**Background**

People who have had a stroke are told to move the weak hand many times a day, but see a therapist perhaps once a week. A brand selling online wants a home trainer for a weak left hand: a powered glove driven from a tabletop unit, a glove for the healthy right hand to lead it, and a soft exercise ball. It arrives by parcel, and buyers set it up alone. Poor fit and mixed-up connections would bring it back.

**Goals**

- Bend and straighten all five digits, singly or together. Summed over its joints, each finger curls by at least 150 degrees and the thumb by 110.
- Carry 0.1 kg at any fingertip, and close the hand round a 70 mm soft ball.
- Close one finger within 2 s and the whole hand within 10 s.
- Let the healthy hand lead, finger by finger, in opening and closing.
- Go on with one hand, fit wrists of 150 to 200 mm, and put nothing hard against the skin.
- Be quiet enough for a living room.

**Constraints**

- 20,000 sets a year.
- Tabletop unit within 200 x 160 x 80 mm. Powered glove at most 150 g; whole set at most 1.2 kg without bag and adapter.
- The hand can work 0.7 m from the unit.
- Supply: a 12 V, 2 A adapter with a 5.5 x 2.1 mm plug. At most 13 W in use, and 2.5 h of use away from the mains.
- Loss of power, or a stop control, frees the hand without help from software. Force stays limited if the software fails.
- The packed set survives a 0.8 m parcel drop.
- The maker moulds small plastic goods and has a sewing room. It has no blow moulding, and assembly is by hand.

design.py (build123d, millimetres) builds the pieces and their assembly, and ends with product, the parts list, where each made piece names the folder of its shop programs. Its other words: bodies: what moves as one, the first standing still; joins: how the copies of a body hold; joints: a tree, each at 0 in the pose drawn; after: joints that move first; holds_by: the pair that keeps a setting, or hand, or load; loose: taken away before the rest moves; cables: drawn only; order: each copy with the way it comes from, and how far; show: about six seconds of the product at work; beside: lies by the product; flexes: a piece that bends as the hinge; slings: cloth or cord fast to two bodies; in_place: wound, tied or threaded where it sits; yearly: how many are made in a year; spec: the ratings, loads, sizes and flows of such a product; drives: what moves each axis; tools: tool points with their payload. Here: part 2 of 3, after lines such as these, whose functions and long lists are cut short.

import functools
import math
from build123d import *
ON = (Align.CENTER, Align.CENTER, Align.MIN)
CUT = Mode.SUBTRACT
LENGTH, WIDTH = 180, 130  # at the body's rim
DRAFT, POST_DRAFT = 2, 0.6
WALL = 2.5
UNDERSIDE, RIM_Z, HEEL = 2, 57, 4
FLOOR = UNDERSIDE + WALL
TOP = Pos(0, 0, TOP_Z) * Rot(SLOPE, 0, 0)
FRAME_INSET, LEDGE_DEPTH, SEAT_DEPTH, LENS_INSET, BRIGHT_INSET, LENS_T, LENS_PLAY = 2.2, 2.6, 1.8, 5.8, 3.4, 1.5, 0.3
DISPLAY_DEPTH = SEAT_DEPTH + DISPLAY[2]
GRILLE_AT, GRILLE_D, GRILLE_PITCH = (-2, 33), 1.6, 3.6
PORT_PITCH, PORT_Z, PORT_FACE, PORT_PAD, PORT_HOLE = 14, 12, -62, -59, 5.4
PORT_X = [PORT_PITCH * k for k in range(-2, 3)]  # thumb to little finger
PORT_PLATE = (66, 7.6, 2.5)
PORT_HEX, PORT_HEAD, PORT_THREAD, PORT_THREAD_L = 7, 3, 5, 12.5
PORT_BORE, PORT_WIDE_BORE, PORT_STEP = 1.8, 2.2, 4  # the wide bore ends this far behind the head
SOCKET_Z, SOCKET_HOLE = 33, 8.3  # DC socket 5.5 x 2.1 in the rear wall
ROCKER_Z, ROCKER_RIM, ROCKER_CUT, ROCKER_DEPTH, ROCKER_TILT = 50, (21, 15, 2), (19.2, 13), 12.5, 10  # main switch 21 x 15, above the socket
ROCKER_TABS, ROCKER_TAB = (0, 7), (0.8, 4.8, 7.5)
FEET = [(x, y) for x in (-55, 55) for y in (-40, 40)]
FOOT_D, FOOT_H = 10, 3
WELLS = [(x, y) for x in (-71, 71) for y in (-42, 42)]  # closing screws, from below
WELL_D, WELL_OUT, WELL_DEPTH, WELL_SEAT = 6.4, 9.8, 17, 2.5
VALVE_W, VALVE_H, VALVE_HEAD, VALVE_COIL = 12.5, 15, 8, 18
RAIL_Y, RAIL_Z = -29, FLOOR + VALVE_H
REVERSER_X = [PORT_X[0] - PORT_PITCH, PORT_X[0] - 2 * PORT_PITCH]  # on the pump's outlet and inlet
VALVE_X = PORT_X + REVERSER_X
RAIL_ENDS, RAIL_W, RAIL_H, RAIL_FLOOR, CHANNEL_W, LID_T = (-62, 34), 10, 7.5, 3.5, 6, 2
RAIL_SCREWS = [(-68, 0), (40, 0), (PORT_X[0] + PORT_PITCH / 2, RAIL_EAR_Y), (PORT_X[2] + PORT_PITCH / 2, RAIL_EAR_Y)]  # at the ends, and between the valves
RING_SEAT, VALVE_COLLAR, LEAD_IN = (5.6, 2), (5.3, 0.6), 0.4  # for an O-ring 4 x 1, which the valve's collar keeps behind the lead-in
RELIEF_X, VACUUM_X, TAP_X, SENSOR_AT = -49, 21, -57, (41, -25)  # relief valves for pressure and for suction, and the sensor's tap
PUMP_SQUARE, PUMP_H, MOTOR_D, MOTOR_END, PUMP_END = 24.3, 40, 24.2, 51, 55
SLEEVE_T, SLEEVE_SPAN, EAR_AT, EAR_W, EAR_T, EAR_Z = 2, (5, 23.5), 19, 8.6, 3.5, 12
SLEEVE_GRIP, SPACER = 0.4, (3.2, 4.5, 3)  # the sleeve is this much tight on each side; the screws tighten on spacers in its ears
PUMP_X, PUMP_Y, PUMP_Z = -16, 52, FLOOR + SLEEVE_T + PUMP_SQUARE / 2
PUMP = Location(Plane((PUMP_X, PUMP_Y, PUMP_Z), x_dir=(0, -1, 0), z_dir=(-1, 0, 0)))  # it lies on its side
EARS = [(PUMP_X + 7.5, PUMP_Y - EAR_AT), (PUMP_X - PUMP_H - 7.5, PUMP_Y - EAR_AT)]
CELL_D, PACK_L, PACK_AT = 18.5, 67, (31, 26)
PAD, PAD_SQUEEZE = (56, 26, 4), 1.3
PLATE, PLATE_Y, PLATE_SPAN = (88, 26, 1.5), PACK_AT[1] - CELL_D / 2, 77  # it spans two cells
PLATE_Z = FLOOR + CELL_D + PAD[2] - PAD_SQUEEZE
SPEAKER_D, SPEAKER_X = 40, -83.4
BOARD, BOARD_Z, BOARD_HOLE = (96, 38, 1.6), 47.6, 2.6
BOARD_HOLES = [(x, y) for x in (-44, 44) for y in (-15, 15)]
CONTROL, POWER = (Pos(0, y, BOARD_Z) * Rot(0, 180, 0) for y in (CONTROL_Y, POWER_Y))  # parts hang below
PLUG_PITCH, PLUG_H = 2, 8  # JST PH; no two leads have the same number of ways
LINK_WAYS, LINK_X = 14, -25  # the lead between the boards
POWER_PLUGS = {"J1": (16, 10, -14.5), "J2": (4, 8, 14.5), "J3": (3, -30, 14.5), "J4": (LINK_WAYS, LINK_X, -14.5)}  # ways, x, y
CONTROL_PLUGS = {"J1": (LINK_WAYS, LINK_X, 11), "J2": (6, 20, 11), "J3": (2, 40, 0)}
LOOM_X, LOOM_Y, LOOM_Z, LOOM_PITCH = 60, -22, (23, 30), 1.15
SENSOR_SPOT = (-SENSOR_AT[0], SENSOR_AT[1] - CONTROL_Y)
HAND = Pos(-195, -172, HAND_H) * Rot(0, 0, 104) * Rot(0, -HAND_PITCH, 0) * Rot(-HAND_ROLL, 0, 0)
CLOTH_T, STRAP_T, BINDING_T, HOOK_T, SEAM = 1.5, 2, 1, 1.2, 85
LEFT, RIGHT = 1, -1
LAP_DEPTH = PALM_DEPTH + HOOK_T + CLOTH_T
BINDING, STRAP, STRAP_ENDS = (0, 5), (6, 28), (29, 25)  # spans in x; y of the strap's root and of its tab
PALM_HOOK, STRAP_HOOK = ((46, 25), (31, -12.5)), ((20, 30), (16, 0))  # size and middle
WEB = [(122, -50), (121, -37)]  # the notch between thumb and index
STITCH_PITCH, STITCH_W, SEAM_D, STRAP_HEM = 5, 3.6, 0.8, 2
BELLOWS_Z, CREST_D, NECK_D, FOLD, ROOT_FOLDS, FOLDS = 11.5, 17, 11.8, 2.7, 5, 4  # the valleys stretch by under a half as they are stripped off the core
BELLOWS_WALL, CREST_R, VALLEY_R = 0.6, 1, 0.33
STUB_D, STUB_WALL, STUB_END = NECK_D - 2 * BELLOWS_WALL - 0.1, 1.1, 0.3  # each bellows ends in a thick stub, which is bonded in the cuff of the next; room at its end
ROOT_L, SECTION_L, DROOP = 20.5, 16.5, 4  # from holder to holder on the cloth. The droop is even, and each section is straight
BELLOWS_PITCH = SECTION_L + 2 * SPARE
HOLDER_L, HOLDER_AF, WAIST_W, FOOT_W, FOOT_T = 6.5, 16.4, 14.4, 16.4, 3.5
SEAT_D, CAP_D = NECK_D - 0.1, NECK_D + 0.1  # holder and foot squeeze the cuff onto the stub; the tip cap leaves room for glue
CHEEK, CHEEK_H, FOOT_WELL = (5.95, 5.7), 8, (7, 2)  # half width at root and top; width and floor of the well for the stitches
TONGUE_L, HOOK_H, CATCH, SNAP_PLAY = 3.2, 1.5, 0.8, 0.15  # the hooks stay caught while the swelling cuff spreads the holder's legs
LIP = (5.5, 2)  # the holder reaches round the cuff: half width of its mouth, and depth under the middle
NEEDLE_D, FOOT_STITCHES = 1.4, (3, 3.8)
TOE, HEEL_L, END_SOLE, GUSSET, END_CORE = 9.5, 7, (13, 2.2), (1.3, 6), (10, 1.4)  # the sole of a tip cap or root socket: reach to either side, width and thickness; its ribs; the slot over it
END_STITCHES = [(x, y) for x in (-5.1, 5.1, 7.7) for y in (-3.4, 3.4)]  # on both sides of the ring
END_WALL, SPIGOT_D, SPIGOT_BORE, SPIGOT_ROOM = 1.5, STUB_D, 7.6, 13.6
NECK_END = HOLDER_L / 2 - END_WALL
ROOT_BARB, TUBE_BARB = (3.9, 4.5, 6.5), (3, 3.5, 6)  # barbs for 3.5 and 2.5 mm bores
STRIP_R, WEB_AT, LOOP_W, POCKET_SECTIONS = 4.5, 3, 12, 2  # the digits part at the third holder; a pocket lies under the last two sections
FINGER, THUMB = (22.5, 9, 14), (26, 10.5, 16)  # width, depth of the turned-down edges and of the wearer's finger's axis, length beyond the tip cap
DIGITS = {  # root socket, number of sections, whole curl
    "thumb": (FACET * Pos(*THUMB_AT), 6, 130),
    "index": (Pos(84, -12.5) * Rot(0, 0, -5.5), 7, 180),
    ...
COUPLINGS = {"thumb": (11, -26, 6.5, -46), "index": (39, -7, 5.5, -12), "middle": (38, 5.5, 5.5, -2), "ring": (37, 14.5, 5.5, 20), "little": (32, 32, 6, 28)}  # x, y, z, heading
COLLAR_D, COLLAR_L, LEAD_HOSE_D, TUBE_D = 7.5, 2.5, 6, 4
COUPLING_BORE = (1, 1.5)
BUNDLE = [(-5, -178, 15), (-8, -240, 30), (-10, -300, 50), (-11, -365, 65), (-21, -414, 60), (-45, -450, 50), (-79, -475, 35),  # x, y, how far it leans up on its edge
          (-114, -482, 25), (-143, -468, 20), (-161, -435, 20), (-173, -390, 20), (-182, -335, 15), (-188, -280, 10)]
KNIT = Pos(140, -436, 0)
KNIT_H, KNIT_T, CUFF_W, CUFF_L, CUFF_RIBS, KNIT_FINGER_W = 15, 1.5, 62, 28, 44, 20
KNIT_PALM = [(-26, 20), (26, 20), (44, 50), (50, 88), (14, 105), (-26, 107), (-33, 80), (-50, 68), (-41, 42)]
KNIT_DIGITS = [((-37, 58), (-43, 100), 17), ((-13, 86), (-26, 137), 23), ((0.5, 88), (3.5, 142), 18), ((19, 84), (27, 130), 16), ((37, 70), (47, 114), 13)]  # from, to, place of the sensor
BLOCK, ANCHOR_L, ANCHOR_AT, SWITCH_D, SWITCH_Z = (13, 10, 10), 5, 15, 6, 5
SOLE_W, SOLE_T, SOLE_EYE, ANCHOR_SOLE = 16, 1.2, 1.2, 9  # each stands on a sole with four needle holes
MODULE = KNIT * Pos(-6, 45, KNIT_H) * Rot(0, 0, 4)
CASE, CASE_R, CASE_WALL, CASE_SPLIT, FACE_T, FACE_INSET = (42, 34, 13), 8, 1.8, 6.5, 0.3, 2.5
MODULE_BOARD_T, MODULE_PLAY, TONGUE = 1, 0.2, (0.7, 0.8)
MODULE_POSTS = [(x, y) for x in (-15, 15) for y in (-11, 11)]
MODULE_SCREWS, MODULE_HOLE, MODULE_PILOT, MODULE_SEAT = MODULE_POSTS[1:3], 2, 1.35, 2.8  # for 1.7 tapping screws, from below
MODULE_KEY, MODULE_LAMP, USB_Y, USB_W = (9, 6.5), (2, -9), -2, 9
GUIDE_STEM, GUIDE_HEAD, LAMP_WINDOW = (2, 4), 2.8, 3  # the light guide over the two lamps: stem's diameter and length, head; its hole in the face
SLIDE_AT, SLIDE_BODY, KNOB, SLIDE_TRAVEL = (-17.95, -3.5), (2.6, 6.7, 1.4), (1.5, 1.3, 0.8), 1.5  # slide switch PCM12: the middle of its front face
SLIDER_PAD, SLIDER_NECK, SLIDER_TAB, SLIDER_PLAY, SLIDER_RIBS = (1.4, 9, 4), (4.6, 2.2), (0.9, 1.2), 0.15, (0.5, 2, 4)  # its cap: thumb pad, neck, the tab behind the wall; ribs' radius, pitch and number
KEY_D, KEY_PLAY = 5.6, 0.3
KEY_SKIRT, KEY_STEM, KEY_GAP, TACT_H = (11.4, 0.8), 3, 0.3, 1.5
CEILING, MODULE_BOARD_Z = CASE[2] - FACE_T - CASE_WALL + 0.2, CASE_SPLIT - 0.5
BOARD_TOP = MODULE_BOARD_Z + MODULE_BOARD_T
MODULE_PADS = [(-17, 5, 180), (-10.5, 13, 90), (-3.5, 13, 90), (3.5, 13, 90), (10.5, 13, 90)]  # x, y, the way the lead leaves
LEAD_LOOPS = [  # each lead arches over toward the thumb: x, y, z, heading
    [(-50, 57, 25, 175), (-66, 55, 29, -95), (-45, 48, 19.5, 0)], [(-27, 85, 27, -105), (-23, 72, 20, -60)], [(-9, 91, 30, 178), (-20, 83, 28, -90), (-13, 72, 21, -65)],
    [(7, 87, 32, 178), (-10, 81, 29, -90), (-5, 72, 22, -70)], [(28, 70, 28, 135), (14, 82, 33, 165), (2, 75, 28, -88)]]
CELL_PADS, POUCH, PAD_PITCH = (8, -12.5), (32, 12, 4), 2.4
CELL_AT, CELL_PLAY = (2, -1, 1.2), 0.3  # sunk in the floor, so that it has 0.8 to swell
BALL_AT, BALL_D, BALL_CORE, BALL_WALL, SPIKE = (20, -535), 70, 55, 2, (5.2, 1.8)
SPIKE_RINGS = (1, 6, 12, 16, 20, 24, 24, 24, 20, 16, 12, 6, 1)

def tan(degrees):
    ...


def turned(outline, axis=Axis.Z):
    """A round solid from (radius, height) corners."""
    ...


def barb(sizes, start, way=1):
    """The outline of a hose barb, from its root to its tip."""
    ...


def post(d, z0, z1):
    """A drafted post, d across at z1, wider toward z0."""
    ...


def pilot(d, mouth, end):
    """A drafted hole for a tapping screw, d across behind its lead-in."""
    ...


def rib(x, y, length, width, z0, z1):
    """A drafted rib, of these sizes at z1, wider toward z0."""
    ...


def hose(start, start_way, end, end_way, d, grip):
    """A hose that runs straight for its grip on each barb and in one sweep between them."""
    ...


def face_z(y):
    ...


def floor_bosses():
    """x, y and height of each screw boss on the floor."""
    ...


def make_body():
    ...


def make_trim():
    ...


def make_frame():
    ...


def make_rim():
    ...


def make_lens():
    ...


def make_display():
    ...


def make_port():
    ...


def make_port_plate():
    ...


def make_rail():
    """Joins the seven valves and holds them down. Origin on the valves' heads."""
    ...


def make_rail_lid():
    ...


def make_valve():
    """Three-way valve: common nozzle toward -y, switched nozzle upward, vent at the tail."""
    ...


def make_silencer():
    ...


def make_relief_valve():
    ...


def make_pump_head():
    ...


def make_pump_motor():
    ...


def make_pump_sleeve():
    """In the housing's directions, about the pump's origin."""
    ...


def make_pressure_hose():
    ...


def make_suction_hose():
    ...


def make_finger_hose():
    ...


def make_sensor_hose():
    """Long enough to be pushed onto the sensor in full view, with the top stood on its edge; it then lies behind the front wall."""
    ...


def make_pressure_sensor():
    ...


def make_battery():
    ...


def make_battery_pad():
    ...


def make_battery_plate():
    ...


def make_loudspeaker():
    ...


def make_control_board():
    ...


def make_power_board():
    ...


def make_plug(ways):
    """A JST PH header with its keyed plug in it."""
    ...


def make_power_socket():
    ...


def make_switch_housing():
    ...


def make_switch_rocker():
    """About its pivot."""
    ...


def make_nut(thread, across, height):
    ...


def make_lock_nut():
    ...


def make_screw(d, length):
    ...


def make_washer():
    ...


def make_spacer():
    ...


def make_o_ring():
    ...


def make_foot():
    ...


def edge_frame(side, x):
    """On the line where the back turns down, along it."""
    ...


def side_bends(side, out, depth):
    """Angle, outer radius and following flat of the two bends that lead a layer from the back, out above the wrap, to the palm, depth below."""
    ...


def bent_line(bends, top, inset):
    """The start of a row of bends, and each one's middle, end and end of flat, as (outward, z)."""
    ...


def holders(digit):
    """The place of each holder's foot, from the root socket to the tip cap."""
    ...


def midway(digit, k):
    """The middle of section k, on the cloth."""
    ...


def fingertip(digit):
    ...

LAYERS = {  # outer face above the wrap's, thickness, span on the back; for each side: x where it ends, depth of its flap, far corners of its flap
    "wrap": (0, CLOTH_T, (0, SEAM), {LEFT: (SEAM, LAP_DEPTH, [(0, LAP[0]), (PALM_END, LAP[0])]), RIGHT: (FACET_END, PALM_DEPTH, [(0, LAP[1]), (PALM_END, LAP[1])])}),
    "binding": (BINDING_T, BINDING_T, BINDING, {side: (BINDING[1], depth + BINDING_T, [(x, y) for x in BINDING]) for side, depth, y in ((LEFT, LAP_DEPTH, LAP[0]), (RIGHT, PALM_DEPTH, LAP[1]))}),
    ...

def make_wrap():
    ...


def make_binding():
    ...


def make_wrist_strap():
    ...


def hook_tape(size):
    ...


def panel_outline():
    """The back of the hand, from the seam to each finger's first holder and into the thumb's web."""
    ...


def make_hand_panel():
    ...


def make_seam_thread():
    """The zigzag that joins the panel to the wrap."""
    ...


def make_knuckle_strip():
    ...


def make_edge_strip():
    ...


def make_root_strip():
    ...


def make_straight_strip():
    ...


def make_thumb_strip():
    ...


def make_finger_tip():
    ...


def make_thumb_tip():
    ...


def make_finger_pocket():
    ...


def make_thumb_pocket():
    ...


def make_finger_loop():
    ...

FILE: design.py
# ================================================================ powered glove: actuators
def folds_solid(count, inset):
    """A group of folds along x, or with an inset the room inside it. Crests and valleys are round."""
    neck, crest, run, rise = NECK_D / 2 - inset, CREST_D / 2 - inset, FOLD / 2, (CREST_D - NECK_D) / 2 - CREST_R - VALLEY_R
    flank = math.atan2(rise, run) + math.asin((CREST_R + VALLEY_R) / math.hypot(run, rise))
    high = ((CREST_R - inset) * math.sin(flank), crest - (CREST_R - inset) * (1 - math.cos(flank)))
    low = (run - (VALLEY_R + inset) * math.sin(flank), neck + (VALLEY_R + inset) * (1 - math.cos(flank)))
    with BuildPart() as part:
        with BuildSketch(Plane.XZ):
            with BuildLine():
                for x in (FOLD * (k - (count - 1) / 2) for k in range(count)):
                    for s in (-1, 1):
                        RadiusArc((x + s * run, neck), (x + s * low[0], low[1]), s * (VALLEY_R + inset))
                        Line((x + s * low[0], low[1]), (x + s * high[0], high[1]))
                    ThreePointArc((x - high[0], high[1]), (x, crest), (x + high[0], high[1]))
                Polyline((count * run, neck), (count * run, 0), (-count * run, 0), (-count * run, neck))
            make_face()
        revolve(axis=Axis.X)
    return part.part


CUFF_END = BELLOWS_PITCH / 2 + HOLDER_L / 2 - BELLOWS_WALL - STUB_END
BELLOWS = {  # folds, where the cuff begins, where the stub ends, whether that is shut
    "root": (ROOT_FOLDS, -ROOT_L / 2 - NECK_END, ROOT_L / 2 + HOLDER_L / 2 - STUB_END, False),
    "straight": (FOLDS, -CUFF_END, BELLOWS_PITCH / 2 + HOLDER_L / 2 - STUB_END, False),
    "tip": (FOLDS, -CUFF_END, BELLOWS_PITCH / 2 + NECK_END - STUB_END, True),
}


def bellows_room(kind):
    """The air inside a bellows."""
    count, start, end, shut = BELLOWS[kind]
    half, neck, bore = count * FOLD / 2, NECK_D / 2 - BELLOWS_WALL, (NECK_D if shut else STUB_D) / 2 - STUB_WALL
    floor = end - STUB_WALL if shut else end
    with BuildPart() as room:
        add(folds_solid(count, BELLOWS_WALL))
        add(turned([(0, start), (neck + 0.04, start), (neck, -half), (0, -half)], Axis.X))
        add(turned([(0, half), (bore + 0.3, half), (bore, half + 0.3), (bore - 0.05, floor), (0, floor)], Axis.X))
    return room.part


def bellows(kind):
    """One group of folds between a thin cuff and a thick stub. In each holder a stub is solvent-bonded in the next cuff, and bears it against suction"""
    count, start, end, shut = BELLOWS[kind]
    half, r, shoulder = count * FOLD / 2, (NECK_D if shut else STUB_D) / 2, end + STUB_END - HOLDER_L + BELLOWS_WALL
    step = [] if shut else [(NECK_D / 2, shoulder), (r, shoulder)]
    with BuildPart() as part:
        add(folds_solid(count, 0))
        add(turned([(0, start), (NECK_D / 2, start), (NECK_D / 2, -half), (0, -half)], Axis.X))
        add(turned([(0, half), (NECK_D / 2, half), *step, (r, end - LEAD_IN), (r - LEAD_IN, end), (0, end)], Axis.X))
        add(bellows_room(kind), mode=CUT)
    return part.part


def make_root_bellows():
    return bellows("root")


def make_straight_bellows():
    return bellows("straight")


def make_tip_bellows():
    return bellows("tip")


def both_sides(side):
    return [*side, *[(-y, z) for y, z in side[::-1]]]


def ring_side():
    """One side of the faceted ring, from its waist up."""
    a, b = HOLDER_AF / 2, HOLDER_AF / 2 * tan(22.5)
    return [(WAIST_W / 2, FOOT_T), (WAIST_W / 2, BELLOWS_Z - b - a + WAIST_W / 2), (a, BELLOWS_Z - b), (a, BELLOWS_Z + b), (b, BELLOWS_Z + a)]


def make_holder_foot():
    """Sewn on like a four-hole button before the bellows is laid in. The holder's tongues lie in its side grooves and hook under its ledges."""
    with BuildPart() as foot:
        Box(HOLDER_L, FOOT_W, FOOT_T, align=ON)
        for z, half, less in ((FOOT_T, CHEEK[0], 0), (CHEEK_H, CHEEK[1], 0.4)):
            with BuildSketch(Plane.XY.offset(z)):
                Rectangle(HOLDER_L - less, 2 * half)
        loft(ruled=True)
        with Locations((0, 0, BELLOWS_Z)):
            Cylinder(SEAT_D / 2, 2 * HOLDER_L, rotation=(0, 90, 0), mode=CUT)
        add(rib(0, 0, 2 * HOLDER_L, FOOT_WELL[0], CHEEK_H, FOOT_WELL[1]), mode=CUT)
        for reach, high in ((CHEEK[0], FOOT_T), (CHEEK[0] - CATCH - SNAP_PLAY, HOOK_H)):
            with Locations(*[(0, s * (reach + 2), 0) for s in (-1, 1)]):
                Box(TONGUE_L + 2 * SNAP_PLAY, 4, high, align=ON, mode=CUT)
        with GridLocations(*FOOT_STITCHES, 2, 2):
            Cylinder(NEEDLE_D / 2, FOOT_T, align=ON, mode=CUT)
    return foot.part


def make_holder():
    """A faceted arch that snaps onto its foot, and grips the joint between two bellows."""
    inner, catch = CHEEK[0] + SNAP_PLAY, HOOK_H - 0.05
    with BuildPart() as holder:
        for reach in (-HOLDER_L / 2, HOLDER_L / 2):
            with BuildSketch(Plane.YZ):
                Polygon(*both_sides(ring_side()), align=None)
                Polygon(*both_sides([(inner, FOOT_T), (SEAT_D / 2, CHEEK_H + 0.5), (LIP[0], BELLOWS_Z - LIP[1]), (LIP[0], BELLOWS_Z)]), align=None, mode=CUT)
                with Locations((0, BELLOWS_Z)):
                    Circle(SEAT_D / 2, mode=CUT)
            extrude(amount=reach, taper=0.6)
        with BuildSketch(Plane.YZ):
            Polygon((WAIST_W / 2, 0.1), (WAIST_W / 2, FOOT_T + 0.1), (inner, FOOT_T + 0.1), (inner, catch), (CHEEK[0] - CATCH, catch), (CHEEK[0] - CATCH, catch - 0.4), (inner, 0.1), align=None)
            mirror(about=Plane.YZ)
        extrude(amount=TONGUE_L / 2, both=True)
    return holder.part


def end_piece(out):
    """A whole ring on a sole that is sewn down on both sides of it, before the bellows go in. The toe points out, away from the folds, and has two gussets; the heel lies under the folds."""
    (width, thick), (rib_t, rib_h), half = END_SOLE, GUSSET, HOLDER_L / 2
    with BuildPart() as toe:
        with BuildSketch(Plane.YZ):
            Polygon(*both_sides([(width / 2, 0), (width / 2, rib_h), (width / 2 - rib_t, rib_h), (width / 2 - rib_t, thick)]), align=None)
        extrude(amount=out * TOE, dir=(1, 0, 0), taper=0.6)
        split(bisect_by=Plane((out * half, 0, rib_h - 0.2), z_dir=(-out * (rib_h - thick - 0.6), 0, half - TOE)))
    with BuildPart() as end:
        for reach in (-half, half):
            with BuildSketch(Plane.YZ):
                Polygon(*both_sides([(FOOT_W / 2, 0), (FOOT_W / 2, FOOT_T), *ring_side()]), align=None)
                with Locations((0, thick + 0.2 + END_CORE[1] / 2)):
                    SlotOverall(*END_CORE, mode=CUT)
            extrude(amount=reach, taper=0.6)
        add(toe.part)
        with BuildSketch(Plane.YZ):
            Rectangle(width, thick, align=(Align.CENTER, Align.MIN))
        extrude(amount=-out * HEEL_L, taper=0.6)
        with Locations(*[(out * x, y) for x, y in END_STITCHES]):
            Cylinder(NEEDLE_D / 2, thick, align=ON, mode=CUT)
    return end.part


def make_tip_cap():
    r, half = CAP_D / 2, HOLDER_L / 2
    with BuildPart() as cap:
        add(end_piece(1))
        with Locations((0, 0, BELLOWS_Z)):
            add(turned([(0, -half), (r + 0.3, -half), (r + 0.05, 0.3 - half), (r, half - END_WALL), (0, half - END_WALL)], Axis.X), mode=CUT)
    return cap.part


def make_root_socket():
    """The first bellows' cuff is bonded over a spigot inside the ring."""
    half, root, r = HOLDER_L / 2, ROOT_BARB[1] / 2 + 0.1, SPIGOT_D / 2
    floor, tip = END_WALL - half, -half - 1 - ROOT_BARB[2]
    with BuildPart() as socket:
        add(end_piece(-1))
        with Locations((0, 0, BELLOWS_Z)):
            add(turned([(0, -half), (root, -half), (root, -half - 1), *barb(ROOT_BARB, -half - 1, -1), (0, tip)], Axis.X))
            add(turned([(r + 0.05, floor), (SPIGOT_ROOM / 2, floor), (SPIGOT_ROOM / 2 + 0.06, half), (r - 0.4, half), (r, half - 0.5)], Axis.X), mode=CUT)
            add(turned([(0, tip), (PORT_BORE / 2, tip), (PORT_BORE / 2 + 0.1, floor), (SPIGOT_BORE / 2, floor), (SPIGOT_BORE / 2 + 0.06, half), (0, half)], Axis.X), mode=CUT)
    return socket.part


def make_coupling():
    """Joins a lead hose (+x) to a tube (-x)."""
    r, half = COLLAR_D / 2, COLLAR_L / 2
    outline = [*barb(TUBE_BARB, -half, -1)[::-1], (r - 0.4, -half), (r, 0.4 - half), (r, half - 0.4), (r - 0.4, half), *barb(ROOT_BARB, half)]
    return turned([(COUPLING_BORE[0] / 2, outline[0][1]), *outline, (COUPLING_BORE[1] / 2, outline[-1][1])], Axis.X)


def coupling_place(digit):
    x, y, z, heading = COUPLINGS[digit]
    return Pos(x, y, z) * Rot(0, 0, heading)


def lead_hose(digit):
    start, end = coupling_place(digit) * Pos(COLLAR_L / 2, 0, 0), holders(digit)[0] * Pos(-HOLDER_L / 2, 0, BELLOWS_Z)
    return hose(start.position, Plane(start).x_dir, end.position, Plane(end).x_dir, LEAD_HOSE_D, 7)


# ================================================================ sensor glove and ball
def knit_solid(inset):
    high = KNIT_H - 2 * inset
    with BuildPart() as palm:
        with BuildSketch(Plane.XY.offset(inset)) as outline:
            Polygon(*KNIT_PALM, align=None)
            fillet(outline.vertices(), 14)
            if inset:
                offset(amount=-inset)
        extrude(amount=high)
        fillet(palm.faces().filter_by(Plane.XY).edges(), high / 2 - 0.4)
    with BuildPart() as glove:
        add(palm.part)
        for k, (a, b, _) in enumerate(KNIT_DIGITS):
            thin = 0.1 + 0.02 * k
            with BuildPart(mode=Mode.PRIVATE) as finger:
                with BuildSketch(Plane.XY.offset(inset + thin)):
                    SlotCenterPoint((Vector(a) + Vector(b)) / 2, b, KNIT_FINGER_W - 2 * inset)
                extrude(amount=high - 2 * thin)
                fillet(finger.faces().filter_by(Plane.XY).edges(), high / 2 - 0.8)
            add(finger.part)
        with BuildSketch(Plane.XZ.offset(inset)):
            with Locations((0, KNIT_H / 2)):
                SlotOverall(CUFF_W - 2 * inset, high - 1)
        extrude(amount=-CUFF_L - 4)
    return glove.part


def make_knitted_glove():
    with BuildSketch(Plane.XZ.offset(-0.5)) as cuff:
        with Locations((0, KNIT_H / 2)):
            SlotOverall(CUFF_W - 1.2, KNIT_H - 2.2)
    with BuildPart() as glove:
        add(knit_solid(0))
        for k in range(CUFF_RIBS):
            with BuildSketch(Plane(cuff.sketch.wire().position_at((k + 0.5) / CUFF_RIBS), z_dir=(0, 1, 0))):
                Circle(1.05)
        extrude(amount=CUFF_L - 3)
        add(knit_solid(KNIT_T), mode=CUT)
    return glove.part


def sensor_place(k):
    a, b, along = KNIT_DIGITS[k]
    return KNIT * Pos(*a, KNIT_H - 0.1) * Rot(0, 0, math.degrees(math.atan2(b[1] - a[1], b[0] - a[0]))) * Pos(along, 0, 0)


def sole_eyes(sole):
    return [(x * (sole / 2 - 1.6), y * (SOLE_W / 2 - 1.7)) for x in (-1, 1) for y in (-1, 1)]


def arch(length, bore, sole):
    (_, wide, high), mouth = BLOCK, bore / 2 + length / 2 * tan(POST_DRAFT)
    with BuildPart() as part:
        for way in (-1, 1):
            with BuildSketch(Plane.YZ):
                Polygon(*both_sides([(wide / 2, 0), (wide / 2, high - 2.4), (wide / 2 - 2.4, high)]), align=None)
            extrude(amount=way * length / 2, taper=0.6)
            with BuildSketch(Plane.YZ):
                Rectangle(SOLE_W, SOLE_T, align=(Align.CENTER, Align.MIN))
            extrude(amount=way * sole / 2, taper=0.6)
        with Locations((0, 0, SWITCH_Z)):
            add(turned([(0, -length / 2), (mouth, -length / 2), (bore / 2, 0), (mouth, length / 2), (0, length / 2)], Axis.X), mode=CUT)
        with Locations(*sole_eyes(sole)):
            Cylinder(SOLE_EYE / 2, SOLE_T, align=ON, mode=CUT)
    return part.part


def make_sensor_block():
    return arch(BLOCK[0], SWITCH_D + 0.2, BLOCK[0])


def make_sensor_anchor():
    return arch(ANCHOR_L, SWITCH_D - 0.8, ANCHOR_SOLE)


def make_pull_sensor():
    """Its plunger ends in a knob that is bonded in the anchor; bending the finger draws it out."""
    r, half, knob = SWITCH_D / 2, BLOCK[0] / 2, ANCHOR_AT - ANCHOR_L / 2
    return turned([(0, -half - 2), (1.8, -half - 2), (r, -half), (r, half), (1.3, half), (1.3, knob + 1), (r - 0.5, knob + 1), (r - 0.5, knob + ANCHOR_L), (0, knob + ANCHOR_L)], Axis.X)


def case_solid(inset, z0, z1):
    """The module's shape between two heights, drafted away from the seam."""
    with BuildPart() as part:
        for z in (z0, z1):
            less = inset + abs(z - CASE_SPLIT) * tan(DRAFT)
            with BuildSketch(Plane.XY.offset(z)):
                RectangleRounded(CASE[0] - 2 * less, CASE[1] - 2 * less, CASE_R - less)
        loft(ruled=True)
    return part.part


def make_module_base():
    with BuildPart() as base:
        add(case_solid(0, 0, CASE_SPLIT))
        fillet(base.edges().group_by(Axis.Z)[0], 2)
        add(case_solid(CASE_WALL, CASE_WALL, CASE_SPLIT), mode=CUT)
        add(case_solid(CASE_WALL - TONGUE[0] - 0.1, CASE_SPLIT - TONGUE[1] - 0.1, CASE_SPLIT), mode=CUT)
        with Locations(CELL_AT):
            Box(POUCH[0] + 2 * CELL_PLAY, POUCH[1] + 2 * CELL_PLAY, 1, align=ON, mode=CUT)
        add(rib(CELL_AT[0] - POUCH[0] / 2 - CELL_PLAY - 0.55, CELL_AT[1], 1, POUCH[1], 1, MODULE_BOARD_Z - 0.3))  # keeps the cell from the thumb lead's joints
        for x, y in MODULE_POSTS:
            with Locations((x, y)):
                add(post(5.4 if (x, y) in MODULE_SCREWS else 2.6, 1, MODULE_BOARD_Z))
        with Locations(*MODULE_SCREWS):
            Cylinder(1.8, MODULE_SEAT, align=ON, mode=CUT)
            add(post(MODULE_HOLE, 0, MODULE_BOARD_Z), mode=CUT)
    return base.part


SLIDER_SLOT = (SLIDER_NECK[0] + SLIDE_TRAVEL + 2 * SLIDER_PLAY, BOARD_TOP + SLIDER_NECK[1] + 2 * SLIDER_PLAY - CASE_SPLIT)


def lid_notches():
    """For the micro-USB socket, the slider, and the five leads, which the lid nips against the board's edge."""
    with BuildPart() as notches:
        for place, wide, high in [(Pos(CASE[0] / 2, USB_Y), USB_W, 3.6), (Pos(-CASE[0] / 2, SLIDE_AT[1]), *SLIDER_SLOT)] + [(Pos(x, y) * Rot(0, 0, out) * Pos(3.5, 0), PAD_PITCH + 1.6, 1.3) for x, y, out in MODULE_PADS]:
            with Locations(place):
                add(rib(0, 0, 5, wide, CASE_SPLIT - 1, CASE_SPLIT + high))
    return notches.part


def make_module_lid():
    with BuildPart() as lid:
        add(case_solid(0, CASE_SPLIT, CASE[2]))
        fillet(lid.edges().group_by(Axis.Z)[-1], 1.6)
        add(case_solid(CASE_WALL - TONGUE[0], CASE_SPLIT - TONGUE[1], CASE_SPLIT))  # locates it on the base
        add(case_solid(CASE_WALL, CASE_SPLIT, CEILING), mode=CUT)
        extrude(case_solid(CASE_WALL, CASE_SPLIT, CEILING).faces().sort_by(Axis.Z)[0], amount=TONGUE[1], mode=CUT)
        add(case_solid(FACE_INSET - 0.4, CASE[2] - FACE_T, CASE[2] + 1), mode=CUT)
        for x, y in MODULE_POSTS:
            with Locations((x, y)):
                add(post(3.8 if (x, y) in MODULE_SCREWS else 2.6, CEILING + 0.4, BOARD_TOP))
        with Locations(*MODULE_SCREWS):
            add(pilot(MODULE_PILOT, BOARD_TOP, CEILING + 0.4), mode=CUT)
        with Locations((*MODULE_KEY, CEILING)):
            Cylinder(KEY_D / 2 + KEY_PLAY, 4, mode=CUT)
        with Locations((*MODULE_LAMP, CEILING)):
            Cylinder(GUIDE_STEM[0] / 2 + 0.1, 4, mode=CUT)
        add(lid_notches(), mode=CUT)
    return lid.part


def make_module_face():
    with BuildPart() as face:
        with BuildSketch():
            RectangleRounded(CASE[0] - 2 * FACE_INSET, CASE[1] - 2 * FACE_INSET, CASE_R - FACE_INSET)
            with Locations(MODULE_KEY):
                Circle(KEY_D / 2 + KEY_PLAY + 0.2, mode=CUT)
            with Locations(MODULE_LAMP):
                Circle(LAMP_WINDOW / 2, mode=CUT)
        extrude(amount=FACE_T)
    return face.part


def make_module_key():
    """A rubber key, flush with the face. Its skirt is bonded under the lid at the rim, and springs back."""
    top, tip, (skirt, thick) = CASE[2] - CEILING, BOARD_TOP + TACT_H + KEY_GAP - CEILING, KEY_SKIRT
    return turned([(0, tip), (KEY_STEM / 2, tip), (KEY_STEM / 2 + 0.1, -thick), (skirt / 2, -thick), (skirt / 2, 0), (KEY_D / 2, 0), (KEY_D / 2 - 0.1, top), (0, top)])


def make_light_guide():
    """Bonded in the lid; its head lies flush in the face's window."""
    r, length = GUIDE_STEM[0] / 2, GUIDE_STEM[1]
    return turned([(0, -length), (r - 0.3, -length), (r, 0.3 - length), (r, 0), (GUIDE_HEAD / 2, 0), (GUIDE_HEAD / 2, FACE_T), (0, FACE_T)])


def make_slide_switch():
    """About the foot of its front face. The knob runs in the slot."""
    with BuildPart() as switch:
        Box(*SLIDE_BODY, align=(Align.MIN, Align.CENTER, Align.MIN))
        with Locations((0, 0, SLIDE_BODY[2] / 2)):
            Box(2 * KNOB[0] + 0.1, KNOB[1] + SLIDE_TRAVEL, KNOB[2] + 0.1, mode=CUT)
    return switch.part


def make_slide_knob():
    with BuildPart() as knob:
        with Locations((0, 0, SLIDE_BODY[2] / 2)):
            Box(2 * KNOB[0], *KNOB[1:])
    return knob.part


def make_module_slider():
    """About the knob's root, on the board. Its fork drops over the knob, and the lid's wall comes down between its ribbed thumb pad and its tab."""
    wall, (wide, high), (rib_r, pitch, ribs) = -CASE[0] / 2 - SLIDE_AT[0] - SLIDER_PLAY, SLIDER_NECK, SLIDER_RIBS
    middle = SLIDER_PLAY + high / 2
    with BuildPart() as slider:
        with BuildSketch(Plane.XY.offset(middle)):
            with Locations((wall - SLIDER_PAD[0] / 2, 0)):
                RectangleRounded(*SLIDER_PAD[:2], 0.5)
            with Locations((wall - SLIDER_PAD[0], 0)):
                with GridLocations(0, pitch, 1, ribs):
                    Circle(rib_r)
        extrude(amount=SLIDER_PAD[2] / 2, both=True)
        with Locations((-0.1, 0, SLIDER_PLAY)):
            Box(-wall, wide, high, align=(Align.MAX, Align.CENTER, Align.MIN))
            Box(SLIDER_TAB[0], wide, high + SLIDER_TAB[1], align=(Align.MAX, Align.CENTER, Align.MIN))
        Box(2 * (KNOB[0] + SLIDER_PLAY), KNOB[1] + 0.1, (SLIDE_BODY[2] + KNOB[2]) / 2, align=ON, mode=CUT)
    return slider.part


MODULE_BOARD = (CASE[0] - 2 * (CASE_WALL + MODULE_PLAY), CASE[1] - 2 * (CASE_WALL + MODULE_PLAY), CASE_R - CASE_WALL - MODULE_PLAY)


def make_module_board():
    with BuildPart() as board:
        with BuildSketch():
            RectangleRounded(*MODULE_BOARD)
            with Locations(*MODULE_SCREWS):
                Circle(MODULE_HOLE / 2, mode=CUT)
        extrude(amount=MODULE_BOARD_T)
    return board.part


def make_module_cell():
    with BuildPart() as cell:
        Box(*POUCH, align=ON)
        fillet(cell.edges().filter_by(Axis.X), 1.2)
    return cell.part


def make_ball():
    core, tip = BALL_CORE / 2, BALL_D / 2
    spike = turned([(0, core - 0.8), (SPIKE[0] / 2, core - 0.8), (SPIKE[1] / 2, tip - 0.5), (SPIKE[1] / 4, tip), (0, tip)])
    with BuildPart() as ball:
        Sphere(core, rotation=(7, 9, 0))
        with Locations(*[Rot(0, 0, 360 * (k + ring / 2) / n) * Rot(0, 180 * ring / (len(SPIKE_RINGS) - 1), 0) for ring, n in enumerate(SPIKE_RINGS) for k in range(n)]):
            add(spike)
        Sphere(core - BALL_WALL, mode=CUT)
    return ball.part


# ================================================================ places
def strip_kind(d, k):
    """Over the knuckles the cloth is flat, and turns down only at the hand's two edges. The thumb's first two stretches belong to the wrap."""
    if d == "thumb":
        return ("Root strip", "Wrap strip", "Edge strip", "Edge strip", "Thumb strip", "Thumb strip")[k]
    return "Straight strip" if k >= WEB_AT else "Edge strip" if d == "little" else "Knuckle strip"


def strip_places(kind):
    return [HAND * midway(d, k) * Rot(0, 0, 180 * (d == "thumb")) for d, k in FLEXING if strip_kind(d, k) == kind]


def digit_sizes(d):
    return THUMB if d == "thumb" else FINGER


def last(d):
    return DIGITS[d][1] - 1


def pocket_place(d, sizes):
    """Its rim lies along the edges of two sections, which droop."""
    return HAND * fingertip(d) * Pos(0, 0, -sizes[1]) * Rot(0, -DROOP / 4, 0) * Pos(0, 0, -sizes[1]) * Rot(180, 0, 0)


FINGERS = list(DIGITS)[1:]
HOLDERS = [(d, k) for d in DIGITS for k in range(1, last(d) + 1)]
BETWEEN = [(d, k) for d, k in HOLDERS if k < last(d)]
FLEXING = [("thumb", 0)] + HOLDERS  # the sections that bend: all of the thumb's, and the fingers' from the knuckle on
ON_AXIS = Pos(0, 0, BELLOWS_Z)
VALVES = [Pos(x, RAIL_Y, PORT_Z) * Rot(0, 0, 180 * (x in REVERSER_X)) for x in VALVE_X]
FORWARD = Rot(90, 0, 0)  # turns +z to the front
SOCKET, ROCKER = (Pos(0, WIDTH / 2 - (RIM_Z - z) * tan(DRAFT), z) * Rot(-90 - DRAFT, 0, 0) for z in (SOCKET_Z, ROCKER_Z))
PIVOT = ROCKER * Pos(0, 0, ROCKER_RIM[2] / 2)
SPEAKER = Pos(SPEAKER_X + 0.02, *GRILLE_AT) * Rot(0, -90 - POST_DRAFT, 0)
SLIDE = MODULE * Pos(*SLIDE_AT, BOARD_TOP)
SLIDER = SLIDE * Pos(0, SLIDE_TRAVEL / 2, 0)  # switched on
PLUGS = [(board, name, ways, place * Pos(x, y, BOARD[2])) for board, place, plugs in (("Power", POWER, POWER_PLUGS), ("Control", CONTROL, CONTROL_PLUGS)) for name, (ways, x, y) in plugs.items()]


def plug_places(count):
    return [place for _, _, ways, place in PLUGS if ways == count]


if __name__ == "__main__":
    port, port_nut, valve, finger_hose, holder, holder_foot = make_port(), make_lock_nut(), make_valve(), make_finger_hose(), make_holder(), make_holder_foot()
    long_screw, screw, small_screw, module_screw = make_screw(2.9, 13), make_screw(2.9, 9.5), make_screw(2.2, 6.5), make_screw(1.7, 8)
    foot, ring, silencer, washer, spacer, coupling = make_foot(), make_o_ring(), make_silencer(), make_washer(), make_spacer(), make_coupling()
    socket, cap, finger_tip, finger_pocket, loop = make_root_socket(), make_tip_cap(), make_finger_tip(), make_finger_pocket(), make_finger_loop()
    block, anchor, pull_sensor = make_sensor_block(), make_sensor_anchor(), make_pull_sensor()
    root_bellows, straight_bellows, tip_bellows = make_root_bellows(), make_straight_bellows(), make_tip_bellows()
    knuckle_strip, edge_strip, straight_strip, thumb_strip = make_knuckle_strip(), make_edge_strip(), make_straight_strip(), make_thumb_strip()
    plug = {ways: make_plug(ways) for _, _, ways, _ in PLUGS}
    assembly = Compound(children=[
        Pos() * make_body(),  # Body-1
        Pos() * make_trim(),  # Trim-1
        Pos() * make_frame(),  # Frame-1
        TOP * Pos(0, 0, -LEDGE_DEPTH) * make_rim(),  # Rim-1
        TOP * Pos(0, 0, -SEAT_DEPTH) * make_lens(),  # Lens-1
        TOP * Pos(0, 0, -DISPLAY_DEPTH) * make_display(),  # Display-1
        *[Pos(x, y, FOOT_H) * foot for x, y in FEET],  # Foot
        *[Pos(x, y, face_z(y) - WELL_DEPTH - WALL) * Rot(180, 0, 0) * long_screw for x, y in WELLS],  # Case screw
        Pos(0, PORT_FACE, PORT_Z) * FORWARD * make_port_plate(),  # Port plate-1
        *[Pos(x, PORT_FACE - PORT_PLATE[2], PORT_Z) * FORWARD * port for x in PORT_X],  # Port
        *[Pos(x, PORT_PAD + 0.05, PORT_Z) * Rot(-90, 0, 0) * port_nut for x in PORT_X],  # Port nut
        SOCKET * make_power_socket(),  # Power socket-1
        SOCKET * Pos(0, 0, -WALL - 4.05) * make_nut(8, 13, 4),  # Socket nut-1
        ROCKER * make_switch_housing(),  # Switch housing-1
        PIVOT * Rot(0, ROCKER_TILT, 0) * make_switch_rocker(),  # Switch rocker-1
        SPEAKER * make_loudspeaker(),  # Loudspeaker-1
        *[place * valve for place in VALVES],  # Valve
        *[place * Pos(0, VALVE_HEAD / 2 + VALVE_COIL, 0) * Rot(-90, 0, 0) * silencer for place in VALVES[5:]],  # Silencer
        *[Pos(x, RAIL_Y, RAIL_Z + (VALVE_COLLAR[1] + RING_SEAT[1]) / 2) * ring for x in VALVE_X],  # O-ring
        Pos(0, RAIL_Y, RAIL_Z) * make_rail(),  # Air rail-1
        Pos(0, RAIL_Y, RAIL_Z + RAIL_H) * make_rail_lid(),  # Rail lid-1
        Pos(RELIEF_X, RAIL_Y, RAIL_Z + RAIL_H + LID_T) * make_relief_valve(),  # Relief valve-1
        Pos(VACUUM_X, RAIL_Y, RAIL_Z + RAIL_H + LID_T) * make_relief_valve(),  # Vacuum valve-1
        *[Pos(x, RAIL_Y - VALVE_HEAD / 2 - 0.5, PORT_Z) * FORWARD * finger_hose for x in PORT_X],  # Finger hose
        Pos() * make_sensor_hose(),  # Sensor hose-1
        Pos() * make_pressure_hose(),  # Pressure hose-1
        Pos() * make_suction_hose(),  # Suction hose-1
        PUMP * make_pump_head(),  # Pump head-1
        PUMP * make_pump_motor(),  # Pump motor-1

        Pos(PUMP_X, PUMP_Y, PUMP_Z) * make_pump_sleeve(),  # Pump sleeve-1
        *[Pos(x, y, EAR_Z) * spacer for x, y in EARS],  # Spacer
        *[Pos(x, y, EAR_Z + SPACER[2]) * washer for x, y in EARS],  # Washer
        Pos(*PACK_AT, FLOOR) * make_battery(),  # Battery-1
        Pos(PACK_AT[0], PLATE_Y, PLATE_Z - PAD[2]) * make_battery_pad(),  # Battery pad-1
        Pos(PACK_AT[0], PLATE_Y, PLATE_Z) * make_battery_plate(),  # Battery plate-1
        *[Pos(x, y, z + t) * screw for (x, y, z), t in zip(floor_bosses(), [RAIL_FLOOR] * len(RAIL_SCREWS) + [SPACER[2] + 0.5] * 2 + [PLATE[2]] * 2)],  # Screw
        CONTROL * make_control_board(),  # Control board-1
        POWER * make_power_board(),  # Power board-1
        CONTROL * Pos(*SENSOR_SPOT, BOARD[2]) * make_pressure_sensor(),  # Pressure sensor-1
        *[board * Pos(x, y, BOARD[2]) * small_screw for board in (CONTROL, POWER) for x, y in BOARD_HOLES],  # Board screw
        *[place * plug[2] for place in plug_places(2)],  # Plug 2 way
        *[place * plug[3] for place in plug_places(3)],  # Plug 3 way
        *[place * plug[4] for place in plug_places(4)],  # Plug 4 way
        *[place * plug[6] for place in plug_places(6)],  # Plug 6 way
        *[place * plug[LINK_WAYS] for place in plug_places(LINK_WAYS)],  # Plug 14 way
        *[place * plug[16] for place in plug_places(16)],  # Plug 16 way
        HAND * make_wrap(),  # Wrap-1
        HAND * make_binding(),  # Binding-1
        HAND * make_wrist_strap(),  # Wrist strap-1
        HAND * Pos(*PALM_HOOK[1], CLOTH_T - LAP_DEPTH) * hook_tape(PALM_HOOK[0]),  # Palm hook tape-1
        HAND * Pos(*STRAP_HOOK[1], -HOOK_T - LAP_DEPTH) * hook_tape(STRAP_HOOK[0]),  # Strap hook tape-1
        HAND * make_hand_panel(),  # Hand panel-1
        HAND * make_seam_thread(),  # Seam thread-1
        strip_places("Root strip")[0] * make_root_strip(),  # Root strip-1
        *[place * edge_strip for place in strip_places("Wrap strip")],  # Wrap strip
        *[place * edge_strip for place in strip_places("Edge strip")],  # Edge strip
        *[place * knuckle_strip for place in strip_places("Knuckle strip")],  # Knuckle strip
        *[place * straight_strip for place in strip_places("Straight strip")],  # Straight strip
        *[place * thumb_strip for place in strip_places("Thumb strip")],  # Thumb strip
        *[HAND * fingertip(d) * finger_tip for d in FINGERS],  # Finger tip
        HAND * fingertip("thumb") * make_thumb_tip(),  # Thumb tip-1
        *[pocket_place(d, FINGER) * finger_pocket for d in FINGERS],  # Finger pocket
        pocket_place("thumb", THUMB) * make_thumb_pocket(),  # Thumb pocket-1
        *[HAND * midway(d, last(d) - POCKET_SECTIONS) * Pos((LOOP_W - SECTION_L) / 2, 0, -FINGER[1]) * loop for d in FINGERS],  # Finger loop
        *[HAND * holders(d)[0] * socket for d in DIGITS],  # Root socket
        *[HAND * holders(d)[k] * holder_foot for d, k in HOLDERS],  # Holder foot
        *[HAND * holders(d)[k] * holder for d, k in HOLDERS],  # Holder
        *[HAND * holders(d)[-1] * cap for d in DIGITS],  # Tip cap
        *[HAND * midway(d, 0) * ON_AXIS * root_bellows for d in DIGITS],  # Root bellows
        *[HAND * midway(d, k) * ON_AXIS * straight_bellows for d, k in BETWEEN],  # Straight bellows
        *[HAND * midway(d, last(d)) * ON_AXIS * tip_bellows for d in DIGITS],  # Tip bellows
        HAND * lead_hose("thumb"),  # Thumb hose-1
        HAND * lead_hose("index"),  # Index hose-1
        HAND * lead_hose("middle"),  # Middle hose-1
        HAND * lead_hose("ring"),  # Ring hose-1
        HAND * lead_hose("little"),  # Little hose-1
        *[HAND * coupling_place(d) * coupling for d in DIGITS],  # Coupling
        KNIT * make_knitted_glove(),  # Knitted glove-1
        *[sensor_place(k) * block for k in range(5)],  # Sensor block
        *[sensor_place(k) * Pos(ANCHOR_AT, 0, 0) * anchor for k in range(5)],  # Sensor anchor
        *[sensor_place(k) * Pos(0, 0, SWITCH_Z) * pull_sensor for k in range(5)],  # Pull sensor
        MODULE * make_module_base(),  # Module base-1
        MODULE * make_module_lid(),  # Module lid-1
        MODULE * Pos(0, 0, CASE[2] - FACE_T) * make_module_face(),  # Module face-1
        MODULE * Pos(*MODULE_KEY, CEILING) * make_module_key(),  # Module key-1
        MODULE * Pos(0, 0, MODULE_BOARD_Z) * make_module_board(),  # Module board-1
        MODULE * Pos(*MODULE_LAMP, CASE[2] - FACE_T) * make_light_guide(),  # Light guide-1
        SLIDE * make_slide_switch(),  # Slide switch-1
        SLIDER * make_slide_knob(),  # Slide knob-1
        SLIDER * make_module_slider(),  # Module slider-1
        MODULE * Pos(*CELL_AT) * make_module_cell(),  # Module cell-1
        *[MODULE * Pos(x, y, MODULE_SEAT) * Rot(180, 0, 0) * module_screw for x, y in MODULE_SCREWS],  # Module screw
        Pos(*BALL_AT, BALL_D / 2) * make_ball(),  # Ball-1
    ])


# ================================================================ product
LIFT = 75  # the wearer raises the hand from the table
UP, DOWN, FRONT, BACK = [0, 0, 1], [0, 0, -1], [0, -1, 0], [0, 1, 0]
TEAL, CHARCOAL, OVERLOCK, HEM = "#3fd6d0", "#232227", "#123c3c", "#3a3940"


def copies(name, count, first=1):
    return [f"{name}-{k}" for k in range(first, first + count)]


def at(place, x=0, y=0, z=0):
    return list((place * Pos(x, y, z)).position)


def way(place, x=0, y=0, z=0):
    return list(Vector(at(place, x, y, z)) - place.position)


def put(names, direction, travel=30):
    return {"put": names if isinstance(names, list) else [names], "from": direction, "travel": travel}


def number(digit):
    return list(DIGITS).index(digit) + 1


def foot_name(d, k):
    """What is sewn on at the k-th place of this digit."""
    return f"Holder foot-{HOLDERS.index((d, k)) + 1}" if (d, k) in HOLDERS else f"{'Tip cap' if k else 'Root socket'}-{number(d)}"


def holder_name(d, k):
    return f"Holder-{HOLDERS.index((d, k)) + 1}"


def bellows_name(d, k):
    return f"Straight bellows-{BETWEEN.index((d, k)) + 1}" if (d, k) in BETWEEN else f"{'Tip' if k else 'Root'} bellows-{number(d)}"


def strip_name(d, k):
    return f"{strip_kind(d, k)}-{[s for s in FLEXING if strip_kind(*s) == strip_kind(d, k)].index((d, k)) + 1}"


def tip_name(d, word):
    return f"Thumb {word}-1" if d == "thumb" else f"Finger {word}-{number(d) - 1}"


def link(d, k):
    """The body, and the joint, that section k of this digit moves."""
    return f"{d} {k + (d == 'thumb')}" if (d, k) in FLEXING else "glove"


def plug_name(board, name):
    ways = next(w for b, n, w, _ in PLUGS if (b, n) == (board, name))
    return f"Plug {ways} way-{[(b, n) for b, n, w, _ in PLUGS if w == ways].index((board, name)) + 1}"


def bend(d, k, share):
    """The angle of one hinge at a share of its digit's whole curl: one pressure opens all folds alike."""
    folds = {n: FOLDS if n else ROOT_FOLDS for digit, n in FLEXING if digit == d}
    return round(share * DIGITS[d][2] * folds[k] / sum(folds.values()) - DROOP * (k > 0), 1)


def curl(share, *digits):
    return {link(d, k): bend(d, k, share) for d, k in FLEXING if d in digits}


WRAP = ["Wrap-1", "Binding-1", "Wrist strap-1", "Palm hook tape-1", "Strap hook tape-1", "Hand panel-1", "Seam thread-1"]
bodies = {"frame": ["Body-1"], "rocker": ["Switch rocker-1"], "slider": ["Slide knob-1", "Module slider-1"], "glove": WRAP + copies("Coupling", 5), **{link(d, k): [strip_name(d, k)] for d, k in FLEXING}}
# The hook tapes grip the wrap's loop face. Opened, it lies flat for the hand; shut, it fits wrists of 150 to 200 mm
glove_joins = [[WRAP[a], WRAP[b], "sew"] for a, b in ((0, 1), (0, 2), (0, 3), (2, 4), (0, 5), (5, 6))]
cloth_steps, actuator_steps = [], []
for d in DIGITS:
    lead, tip, places = f"{d.capitalize()} hose-1", last(d) + 1, [HAND * p for p in holders(d)]
    nail, pocket, under = tip_name(d, "tip"), tip_name(d, "pocket"), ["Wrap-1" if p.position.X < SEAM else "Hand panel-1" for p in holders(d)[:2]]
    bodies["glove"] += [lead, foot_name(d, 0)]
    bodies[link(d, tip - 1)] += [nail, pocket]
    glove_joins.append([foot_name(d, 0), under[0], "sew"])
    if d in FINGERS:
        glove_joins.append([foot_name(d, 1), under[1], "sew"])
    glove_joins += [[bellows_name(d, 0), foot_name(d, 0), "glue"], [bellows_name(d, tip - 1), foot_name(d, tip), "glue"], [lead, foot_name(d, 0), "press"], [lead, f"Coupling-{number(d)}", "press"]]
    glove_joins += [[nail, foot_name(d, tip), "sew"], [nail, pocket, "sew"], *[[pocket, strip_name(d, k), "sew"] for k in range(tip - POCKET_SECTIONS, tip)]]
    for k in range(tip):
        bodies[link(d, k - 1)].append(bellows_name(d, k))
        bodies[link(d, k)].append(foot_name(d, k + 1))
        if k:
            bodies[link(d, k - 1)].append(holder_name(d, k))
            glove_joins += [[holder_name(d, k), foot_name(d, k), "snap"], [bellows_name(d, k), holder_name(d, k), "press"], [bellows_name(d, k - 1), bellows_name(d, k), "glue"]]
        if (d, k) in FLEXING:
            glove_joins += [[strip_name(d, k), foot_name(d, n), "sew"] for n in (k, k + 1)]
            cloth_steps.append(put(strip_name(d, k), way(HAND * midway(d, k), 1), 8))
    cloth_steps += [put(nail, way(places[tip], 1), 8), *[put(foot_name(d, k), way(places[k], z=1), 20) for k in range(tip + 1)]]
    tube = [{"put": [bellows_name(d, 0)]}, *[put(bellows_name(d, k), way(HAND * midway(d, k), 1), 8) for k in range(1, tip)]]
    # The bellows are pushed together and the cloth gives, while they are laid between socket and cap
    actuator_steps += [{"group": d, "steps": tube}, put("@" + d, way(places[tip // 2 + 1], z=1), 30),
                       *[put(holder_name(d, k), way(places[k], z=1), 22) for k in range(1, tip)], put(pocket, way(places[tip], z=-1), 8)]
    if d in FINGERS:
        k = last(d) - POCKET_SECTIONS
        bodies[link(d, k)].append(tip_name(d, "loop"))
        glove_joins.append([tip_name(d, "loop"), strip_name(d, k), "sew"])
        actuator_steps.append(put(tip_name(d, "loop"), way(HAND * midway(d, k), z=-1), 8))
    actuator_steps += [{"group": f"{d} lead", "steps": [{"put": [lead]}, put(f"Coupling-{number(d)}", way(HAND * coupling_place(d), -1), 8)]}, put(f"@{d} lead", way(places[0], -1), 8)]


def wire(colour, *points, d=1.1):
    return {"d": d, "finish": f"{colour} pvc", "through": [["frame", list(p), list(w)] for p, w in points]}


def pin(board, name, k):
    """Where wire k leaves its plug."""
    ways, place = next((w, p) for b, n, w, p in PLUGS if (b, n) == (board, name))
    return at(place, PLUG_PITCH * (k - (ways - 1) / 2), 0, PLUG_H)


def air_tube(d):
    """From its port, through the flat bundle, to its coupling at the wrist."""
    k = number(d) - 1
    aside, leans = TUBE_D * (k - 2), [math.radians(lean) for _, _, lean in BUNDLE]
    route = [Vector(x, y, TUBE_D * (0.5 + k * math.sin(lean))) for (x, y, _), lean in zip(BUNDLE, leans)]
    ahead = [(b - a).normalized() for a, b in zip([route[0] + Vector(0, 60, 0), *route], [*route[1:], Vector(-194, -228, 14)])]
    run = [["frame", list(p + Vector(-w.Y, w.X, 0).normalized() * aside * math.cos(lean)), list(w)] for p, w, lean in zip(route, ahead, leans)]
    wrist = [["glove", at(HAND, -40, 14 + aside, -4), way(HAND, 1, -0.16, 0.28)]]
    if d != "thumb":
        wrist.append(["glove", at(HAND, 3, 9 + aside, 4.4), way(HAND, 1, -0.2, 0)])
    end = HAND * coupling_place(d)
    return {"d": TUBE_D, "finish": "black rubber", "through": [["frame", [PORT_X[k], PORT_FACE - PORT_PLATE[2] - PORT_HEAD, PORT_Z], FRONT], *run, *wrist, ["glove", at(end, -COLLAR_L / 2), way(end, 1)]]}


def seam(colour, through):
    return {"d": SEAM_D, "finish": f"{colour} fabric", "through": through}


def edge_seam(d):
    """The overlock seam round a digit's edge, which also shuts its pocket. Beside the little finger it starts at the knuckle."""
    (width, depth, length), places, tip, proud = digit_sizes(d), holders(d), HAND * fingertip(d), SEAM_D / 4
    run = {side: [[link(d, k - 1), at(HAND * places[k], 0, side * (width / 2 + proud), 1 - depth), way(HAND * places[k], side)]
                  for k in range(1 if (d, side) == ("little", LEFT) else WEB_AT + (d == "thumb"), last(d) + 1)] for side in (LEFT, RIGHT)}
    end = [[link(d, last(d)), at(tip, x, y, 1 - depth), way(tip, *aim)] for x, y, aim in ((4, width / 2 + proud, (1, 0)), (length + proud, 0, (0, -1)), (4, -width / 2 - proud, (-1, 0)))]
    return seam(OVERLOCK, run[LEFT] + end + run[RIGHT][::-1])


def web_seam():
    """The overlock seam round the notch between thumb and index."""
    corners = [Vector(x - SEAM_D, y, SEAM_D / 4) for x, y in panel_outline()[1:len(WEB) + 3]]
    ahead = [(b - a).normalized() for a, b in zip([corners[0], *corners], [*corners[1:], corners[-1]])]
    return seam(OVERLOCK, [["glove", at(HAND, *p), way(HAND, *w)] for p, w in zip(corners, ahead)])


def strap_seam(x):
    """The stitched hem along one edge of the wrist strap, over the back and down both sides."""
    run = {}
    for side, (_, depth, _) in LAYERS["wrist_strap"][3].items():
        frame, bends = HAND * edge_frame(side, x), side_bends(side, STRAP_T, depth)
        line, first = bent_line(bends, STRAP_T, -SEAM_D / 4), bends[0][0]
        turns = {0: 0, 2: first, 3: first, 4: 90 + first / 2, 5: 180}
        run[side] = [["glove", at(frame, 0, side * line[k][0], line[k][1]), way(frame * Rot(-side * turn, 0, 0), y=1)] for k, turn in turns.items()]
    return seam(HEM, run[RIGHT][::-1] + run[LEFT])


def sensor_lead(k, side):
    """One core of a twin lead, in a loose loop from a pull sensor to its pad in the module."""
    x, y, heading = MODULE_PADS[k]
    start, pad = sensor_place(k) * Pos(-BLOCK[0] / 2 - 2, 0, SWITCH_Z), MODULE * Pos(x, y, CASE_SPLIT + 1) * Rot(0, 0, heading)
    loop = [KNIT * Pos(*place) * Rot(0, 0, turn) for *place, turn in LEAD_LOOPS[k]]
    return wire("black", (at(start, 0, 0.55 * side), way(start, -1)), *[(at(p, 0, -0.55 * side), way(p, 1)) for p in loop],
                (at(pad, 4, side * PAD_PITCH / 2, -0.3), way(pad, -1)), (at(pad, 0, side * PAD_PITCH / 2), way(pad, -1)), d=1)


def fold(x, out, back, toward=1):
    """A lead runs out along x and doubles back: slack enough to plug it in with the top stood on its edge. out and back are (y, z)."""
    across = [0, back[0] - out[0], back[1] - out[1]]
    return [([x, *out], [toward, 0, 0]), ([x + toward * math.dist(out, back) / 2, (out[0] + back[0]) / 2, (out[1] + back[1]) / 2], across), ([x, *back], [-toward, 0, 0])]


def loom(lane, x, end):
    """One core's way from x through the flat loom over the valves, to its plug."""
    y = LOOM_Y + LOOM_PITCH * lane
    return [([x + 8, y, LOOM_Z[0]], [1, 0, 0]), *fold(LOOM_X, (y, LOOM_Z[0]), (y, LOOM_Z[1])), ([end[0] + 10, y, LOOM_Z[1]], [-1, 0, 0]), (end, UP)]


# Rails: 12 V 2 A from the adapter, or 11.1 V 3.5 Ah from the battery, through fuse F1 (2 A) and the main switch to the pump, the valves and U1;
#   17 V from U2, behind fuse F2 (2 A) and the polarity diode D17, to the switching charger U3: 1 A up to 12.55 V, about 4.5 h for the pack, stopped by the battery's thermistor.
#   Charging takes 1.3 A from the adapter and a session 1.1 A, so the controller holds the charger off by Q9 while the pump is in use;
#   5 V 0.1 A from U1 to the control board and the display; 3.3 V there for the controller and the radio.
# The main switch is the stop: it cuts pump, valves and logic without the firmware, every finger is then open to the room, and the battery loses under 0.1 mA.
# Pump (0.45 A, 1.2 A at start and stall): Q1 on the power board, behind the resettable fuse F3 (1.1 A, 0.7 A at 60 C), which is there for a short circuit.
#   The controller reads its current at the shunt R21, and stops it after 0.5 s over 0.9 A.  Finger valves 1 to 5 and reversing valves 6, 7 (0.08 A each): Q2 to Q8.
# Pump and valves share one harness: J1.  Adapter socket and main switch: J2.  Battery with thermistor: J3.  Link to the control board: J4 to its J1.
# Display and touch keys: the control board's J2; the module's own regulator runs its signals at the controller's 3.3 V.  Loudspeaker: its Q1 and J3.  Pressure sensor: on it, by a hose to the rail.
# Air: valve 6 puts the pump's outlet on the rail to curl, valve 7 its inlet to straighten; the other of the two is then open to the room. Two relief valves keep the rail between +120 and -45 kPa.
# Sensor glove: 3.7 V 0.11 Ah pouch cell, through the slide switch SW2; five pull sensors on twin leads to the module board's J1 to J5, soldered before the lid is screwed on.
#   Under the light guide, the controller's blue lamp D1 shows on, paired and flat; the charger's red D2 burns while the cell charges.
cables = [air_tube(d) for d in DIGITS] + [edge_seam(d) for d in DIGITS] + [web_seam(), strap_seam(STRAP[0] + STRAP_HEM), strap_seam(STRAP[1] - STRAP_HEM)]
cables += [sensor_lead(k, side) for k in range(5) for side in (-1, 1)]
for k, colour in enumerate(("red", "black")):
    side = 1 - 2 * k
    for n, place in enumerate(VALVES):
        x, start, end = place.position.X + side, at(place, side * (1 if n < 5 else -1), 14, VALVE_H / 2 - 1.6), pin("Power", "J1", 2 * n + k)
        if n < 5:
            cables.append(wire(colour, (start, UP), *loom(2 * n + 4 + k, x, end)))
        else:
            x += 5 * (6 - n) - 6 * (n - 5)  # over the rail, beside the relief valve
            cables.append(wire(colour, (start, UP), ([x, RAIL_Y, 31.5], BACK), *loom(2 * n - 10 + k, x + 6, end)))
    terminal = at(PUMP, PUMP_END - 1, 1.3, PUMP_SQUARE / 2 + side * 8.8)
    cables.append(wire(colour, (terminal, UP), *loom(14 + k, terminal[0], pin("Power", "J1", 14 + k))))
    cables.append(wire(colour, (at(SOCKET, -side, 0, -13), FRONT), ([9, 46, 33 + side], [1, 0, 0]), *fold(52, (46, 33 + side), (38, 32 + side)), ([0, 38, 32 + side], [-1, 0, 0]), (pin("Power", "J2", k), UP)))
    tab, z = at(ROCKER, ROCKER_TABS[k], 0, 1 - ROCKER_DEPTH - ROCKER_TAB[2]), 38 - 1.5 * k
    cables.append(wire("brown", (tab, DOWN), ([tab[0] + 10, 46, z], [1, 0, 0]), *fold(56, (46, z), (40, z - 2)), ([2, 40, z - 2], [-1, 0, 0]), (pin("Power", "J2", 2 + k), UP)))
    cables.append(wire(colour, (at(SPEAKER, -12, side * 1.4, -3.1), [1, 0, 0]), ([-66, -20, 36 + side], [1, 0, 0]), *fold(6, (-20, 36 + side), (-29, 35 + side)),
                       ([-30, -29, 34 + side], [-1, 0, 0]), (pin("Control", "J3", k), UP)))
    pad = MODULE * Pos(CELL_PADS[0] - side * PAD_PITCH / 2, CELL_PADS[1], MODULE_BOARD_Z)
    cables.append(wire(colour, (at(pad, 0, CELL_AT[1] - CELL_PADS[1] - POUCH[1] / 2, -2.8), way(pad, y=-1)), (at(pad), UP), d=0.7))
for k, colour in enumerate(("red", "white", "black")):
    y = PACK_AT[1] + CELL_D + LOOM_PITCH * (k - 1)
    cables.append(wire(colour, ([60, y, FLOOR + CELL_D - 0.1], UP), ([52, y, 27], [-1, 0, 0]), *fold(4, (y, 27), (y - 9, 28), -1), ([20, y - 9, 29], [1, 0, 0]), (pin("Power", "J3", k), UP)))
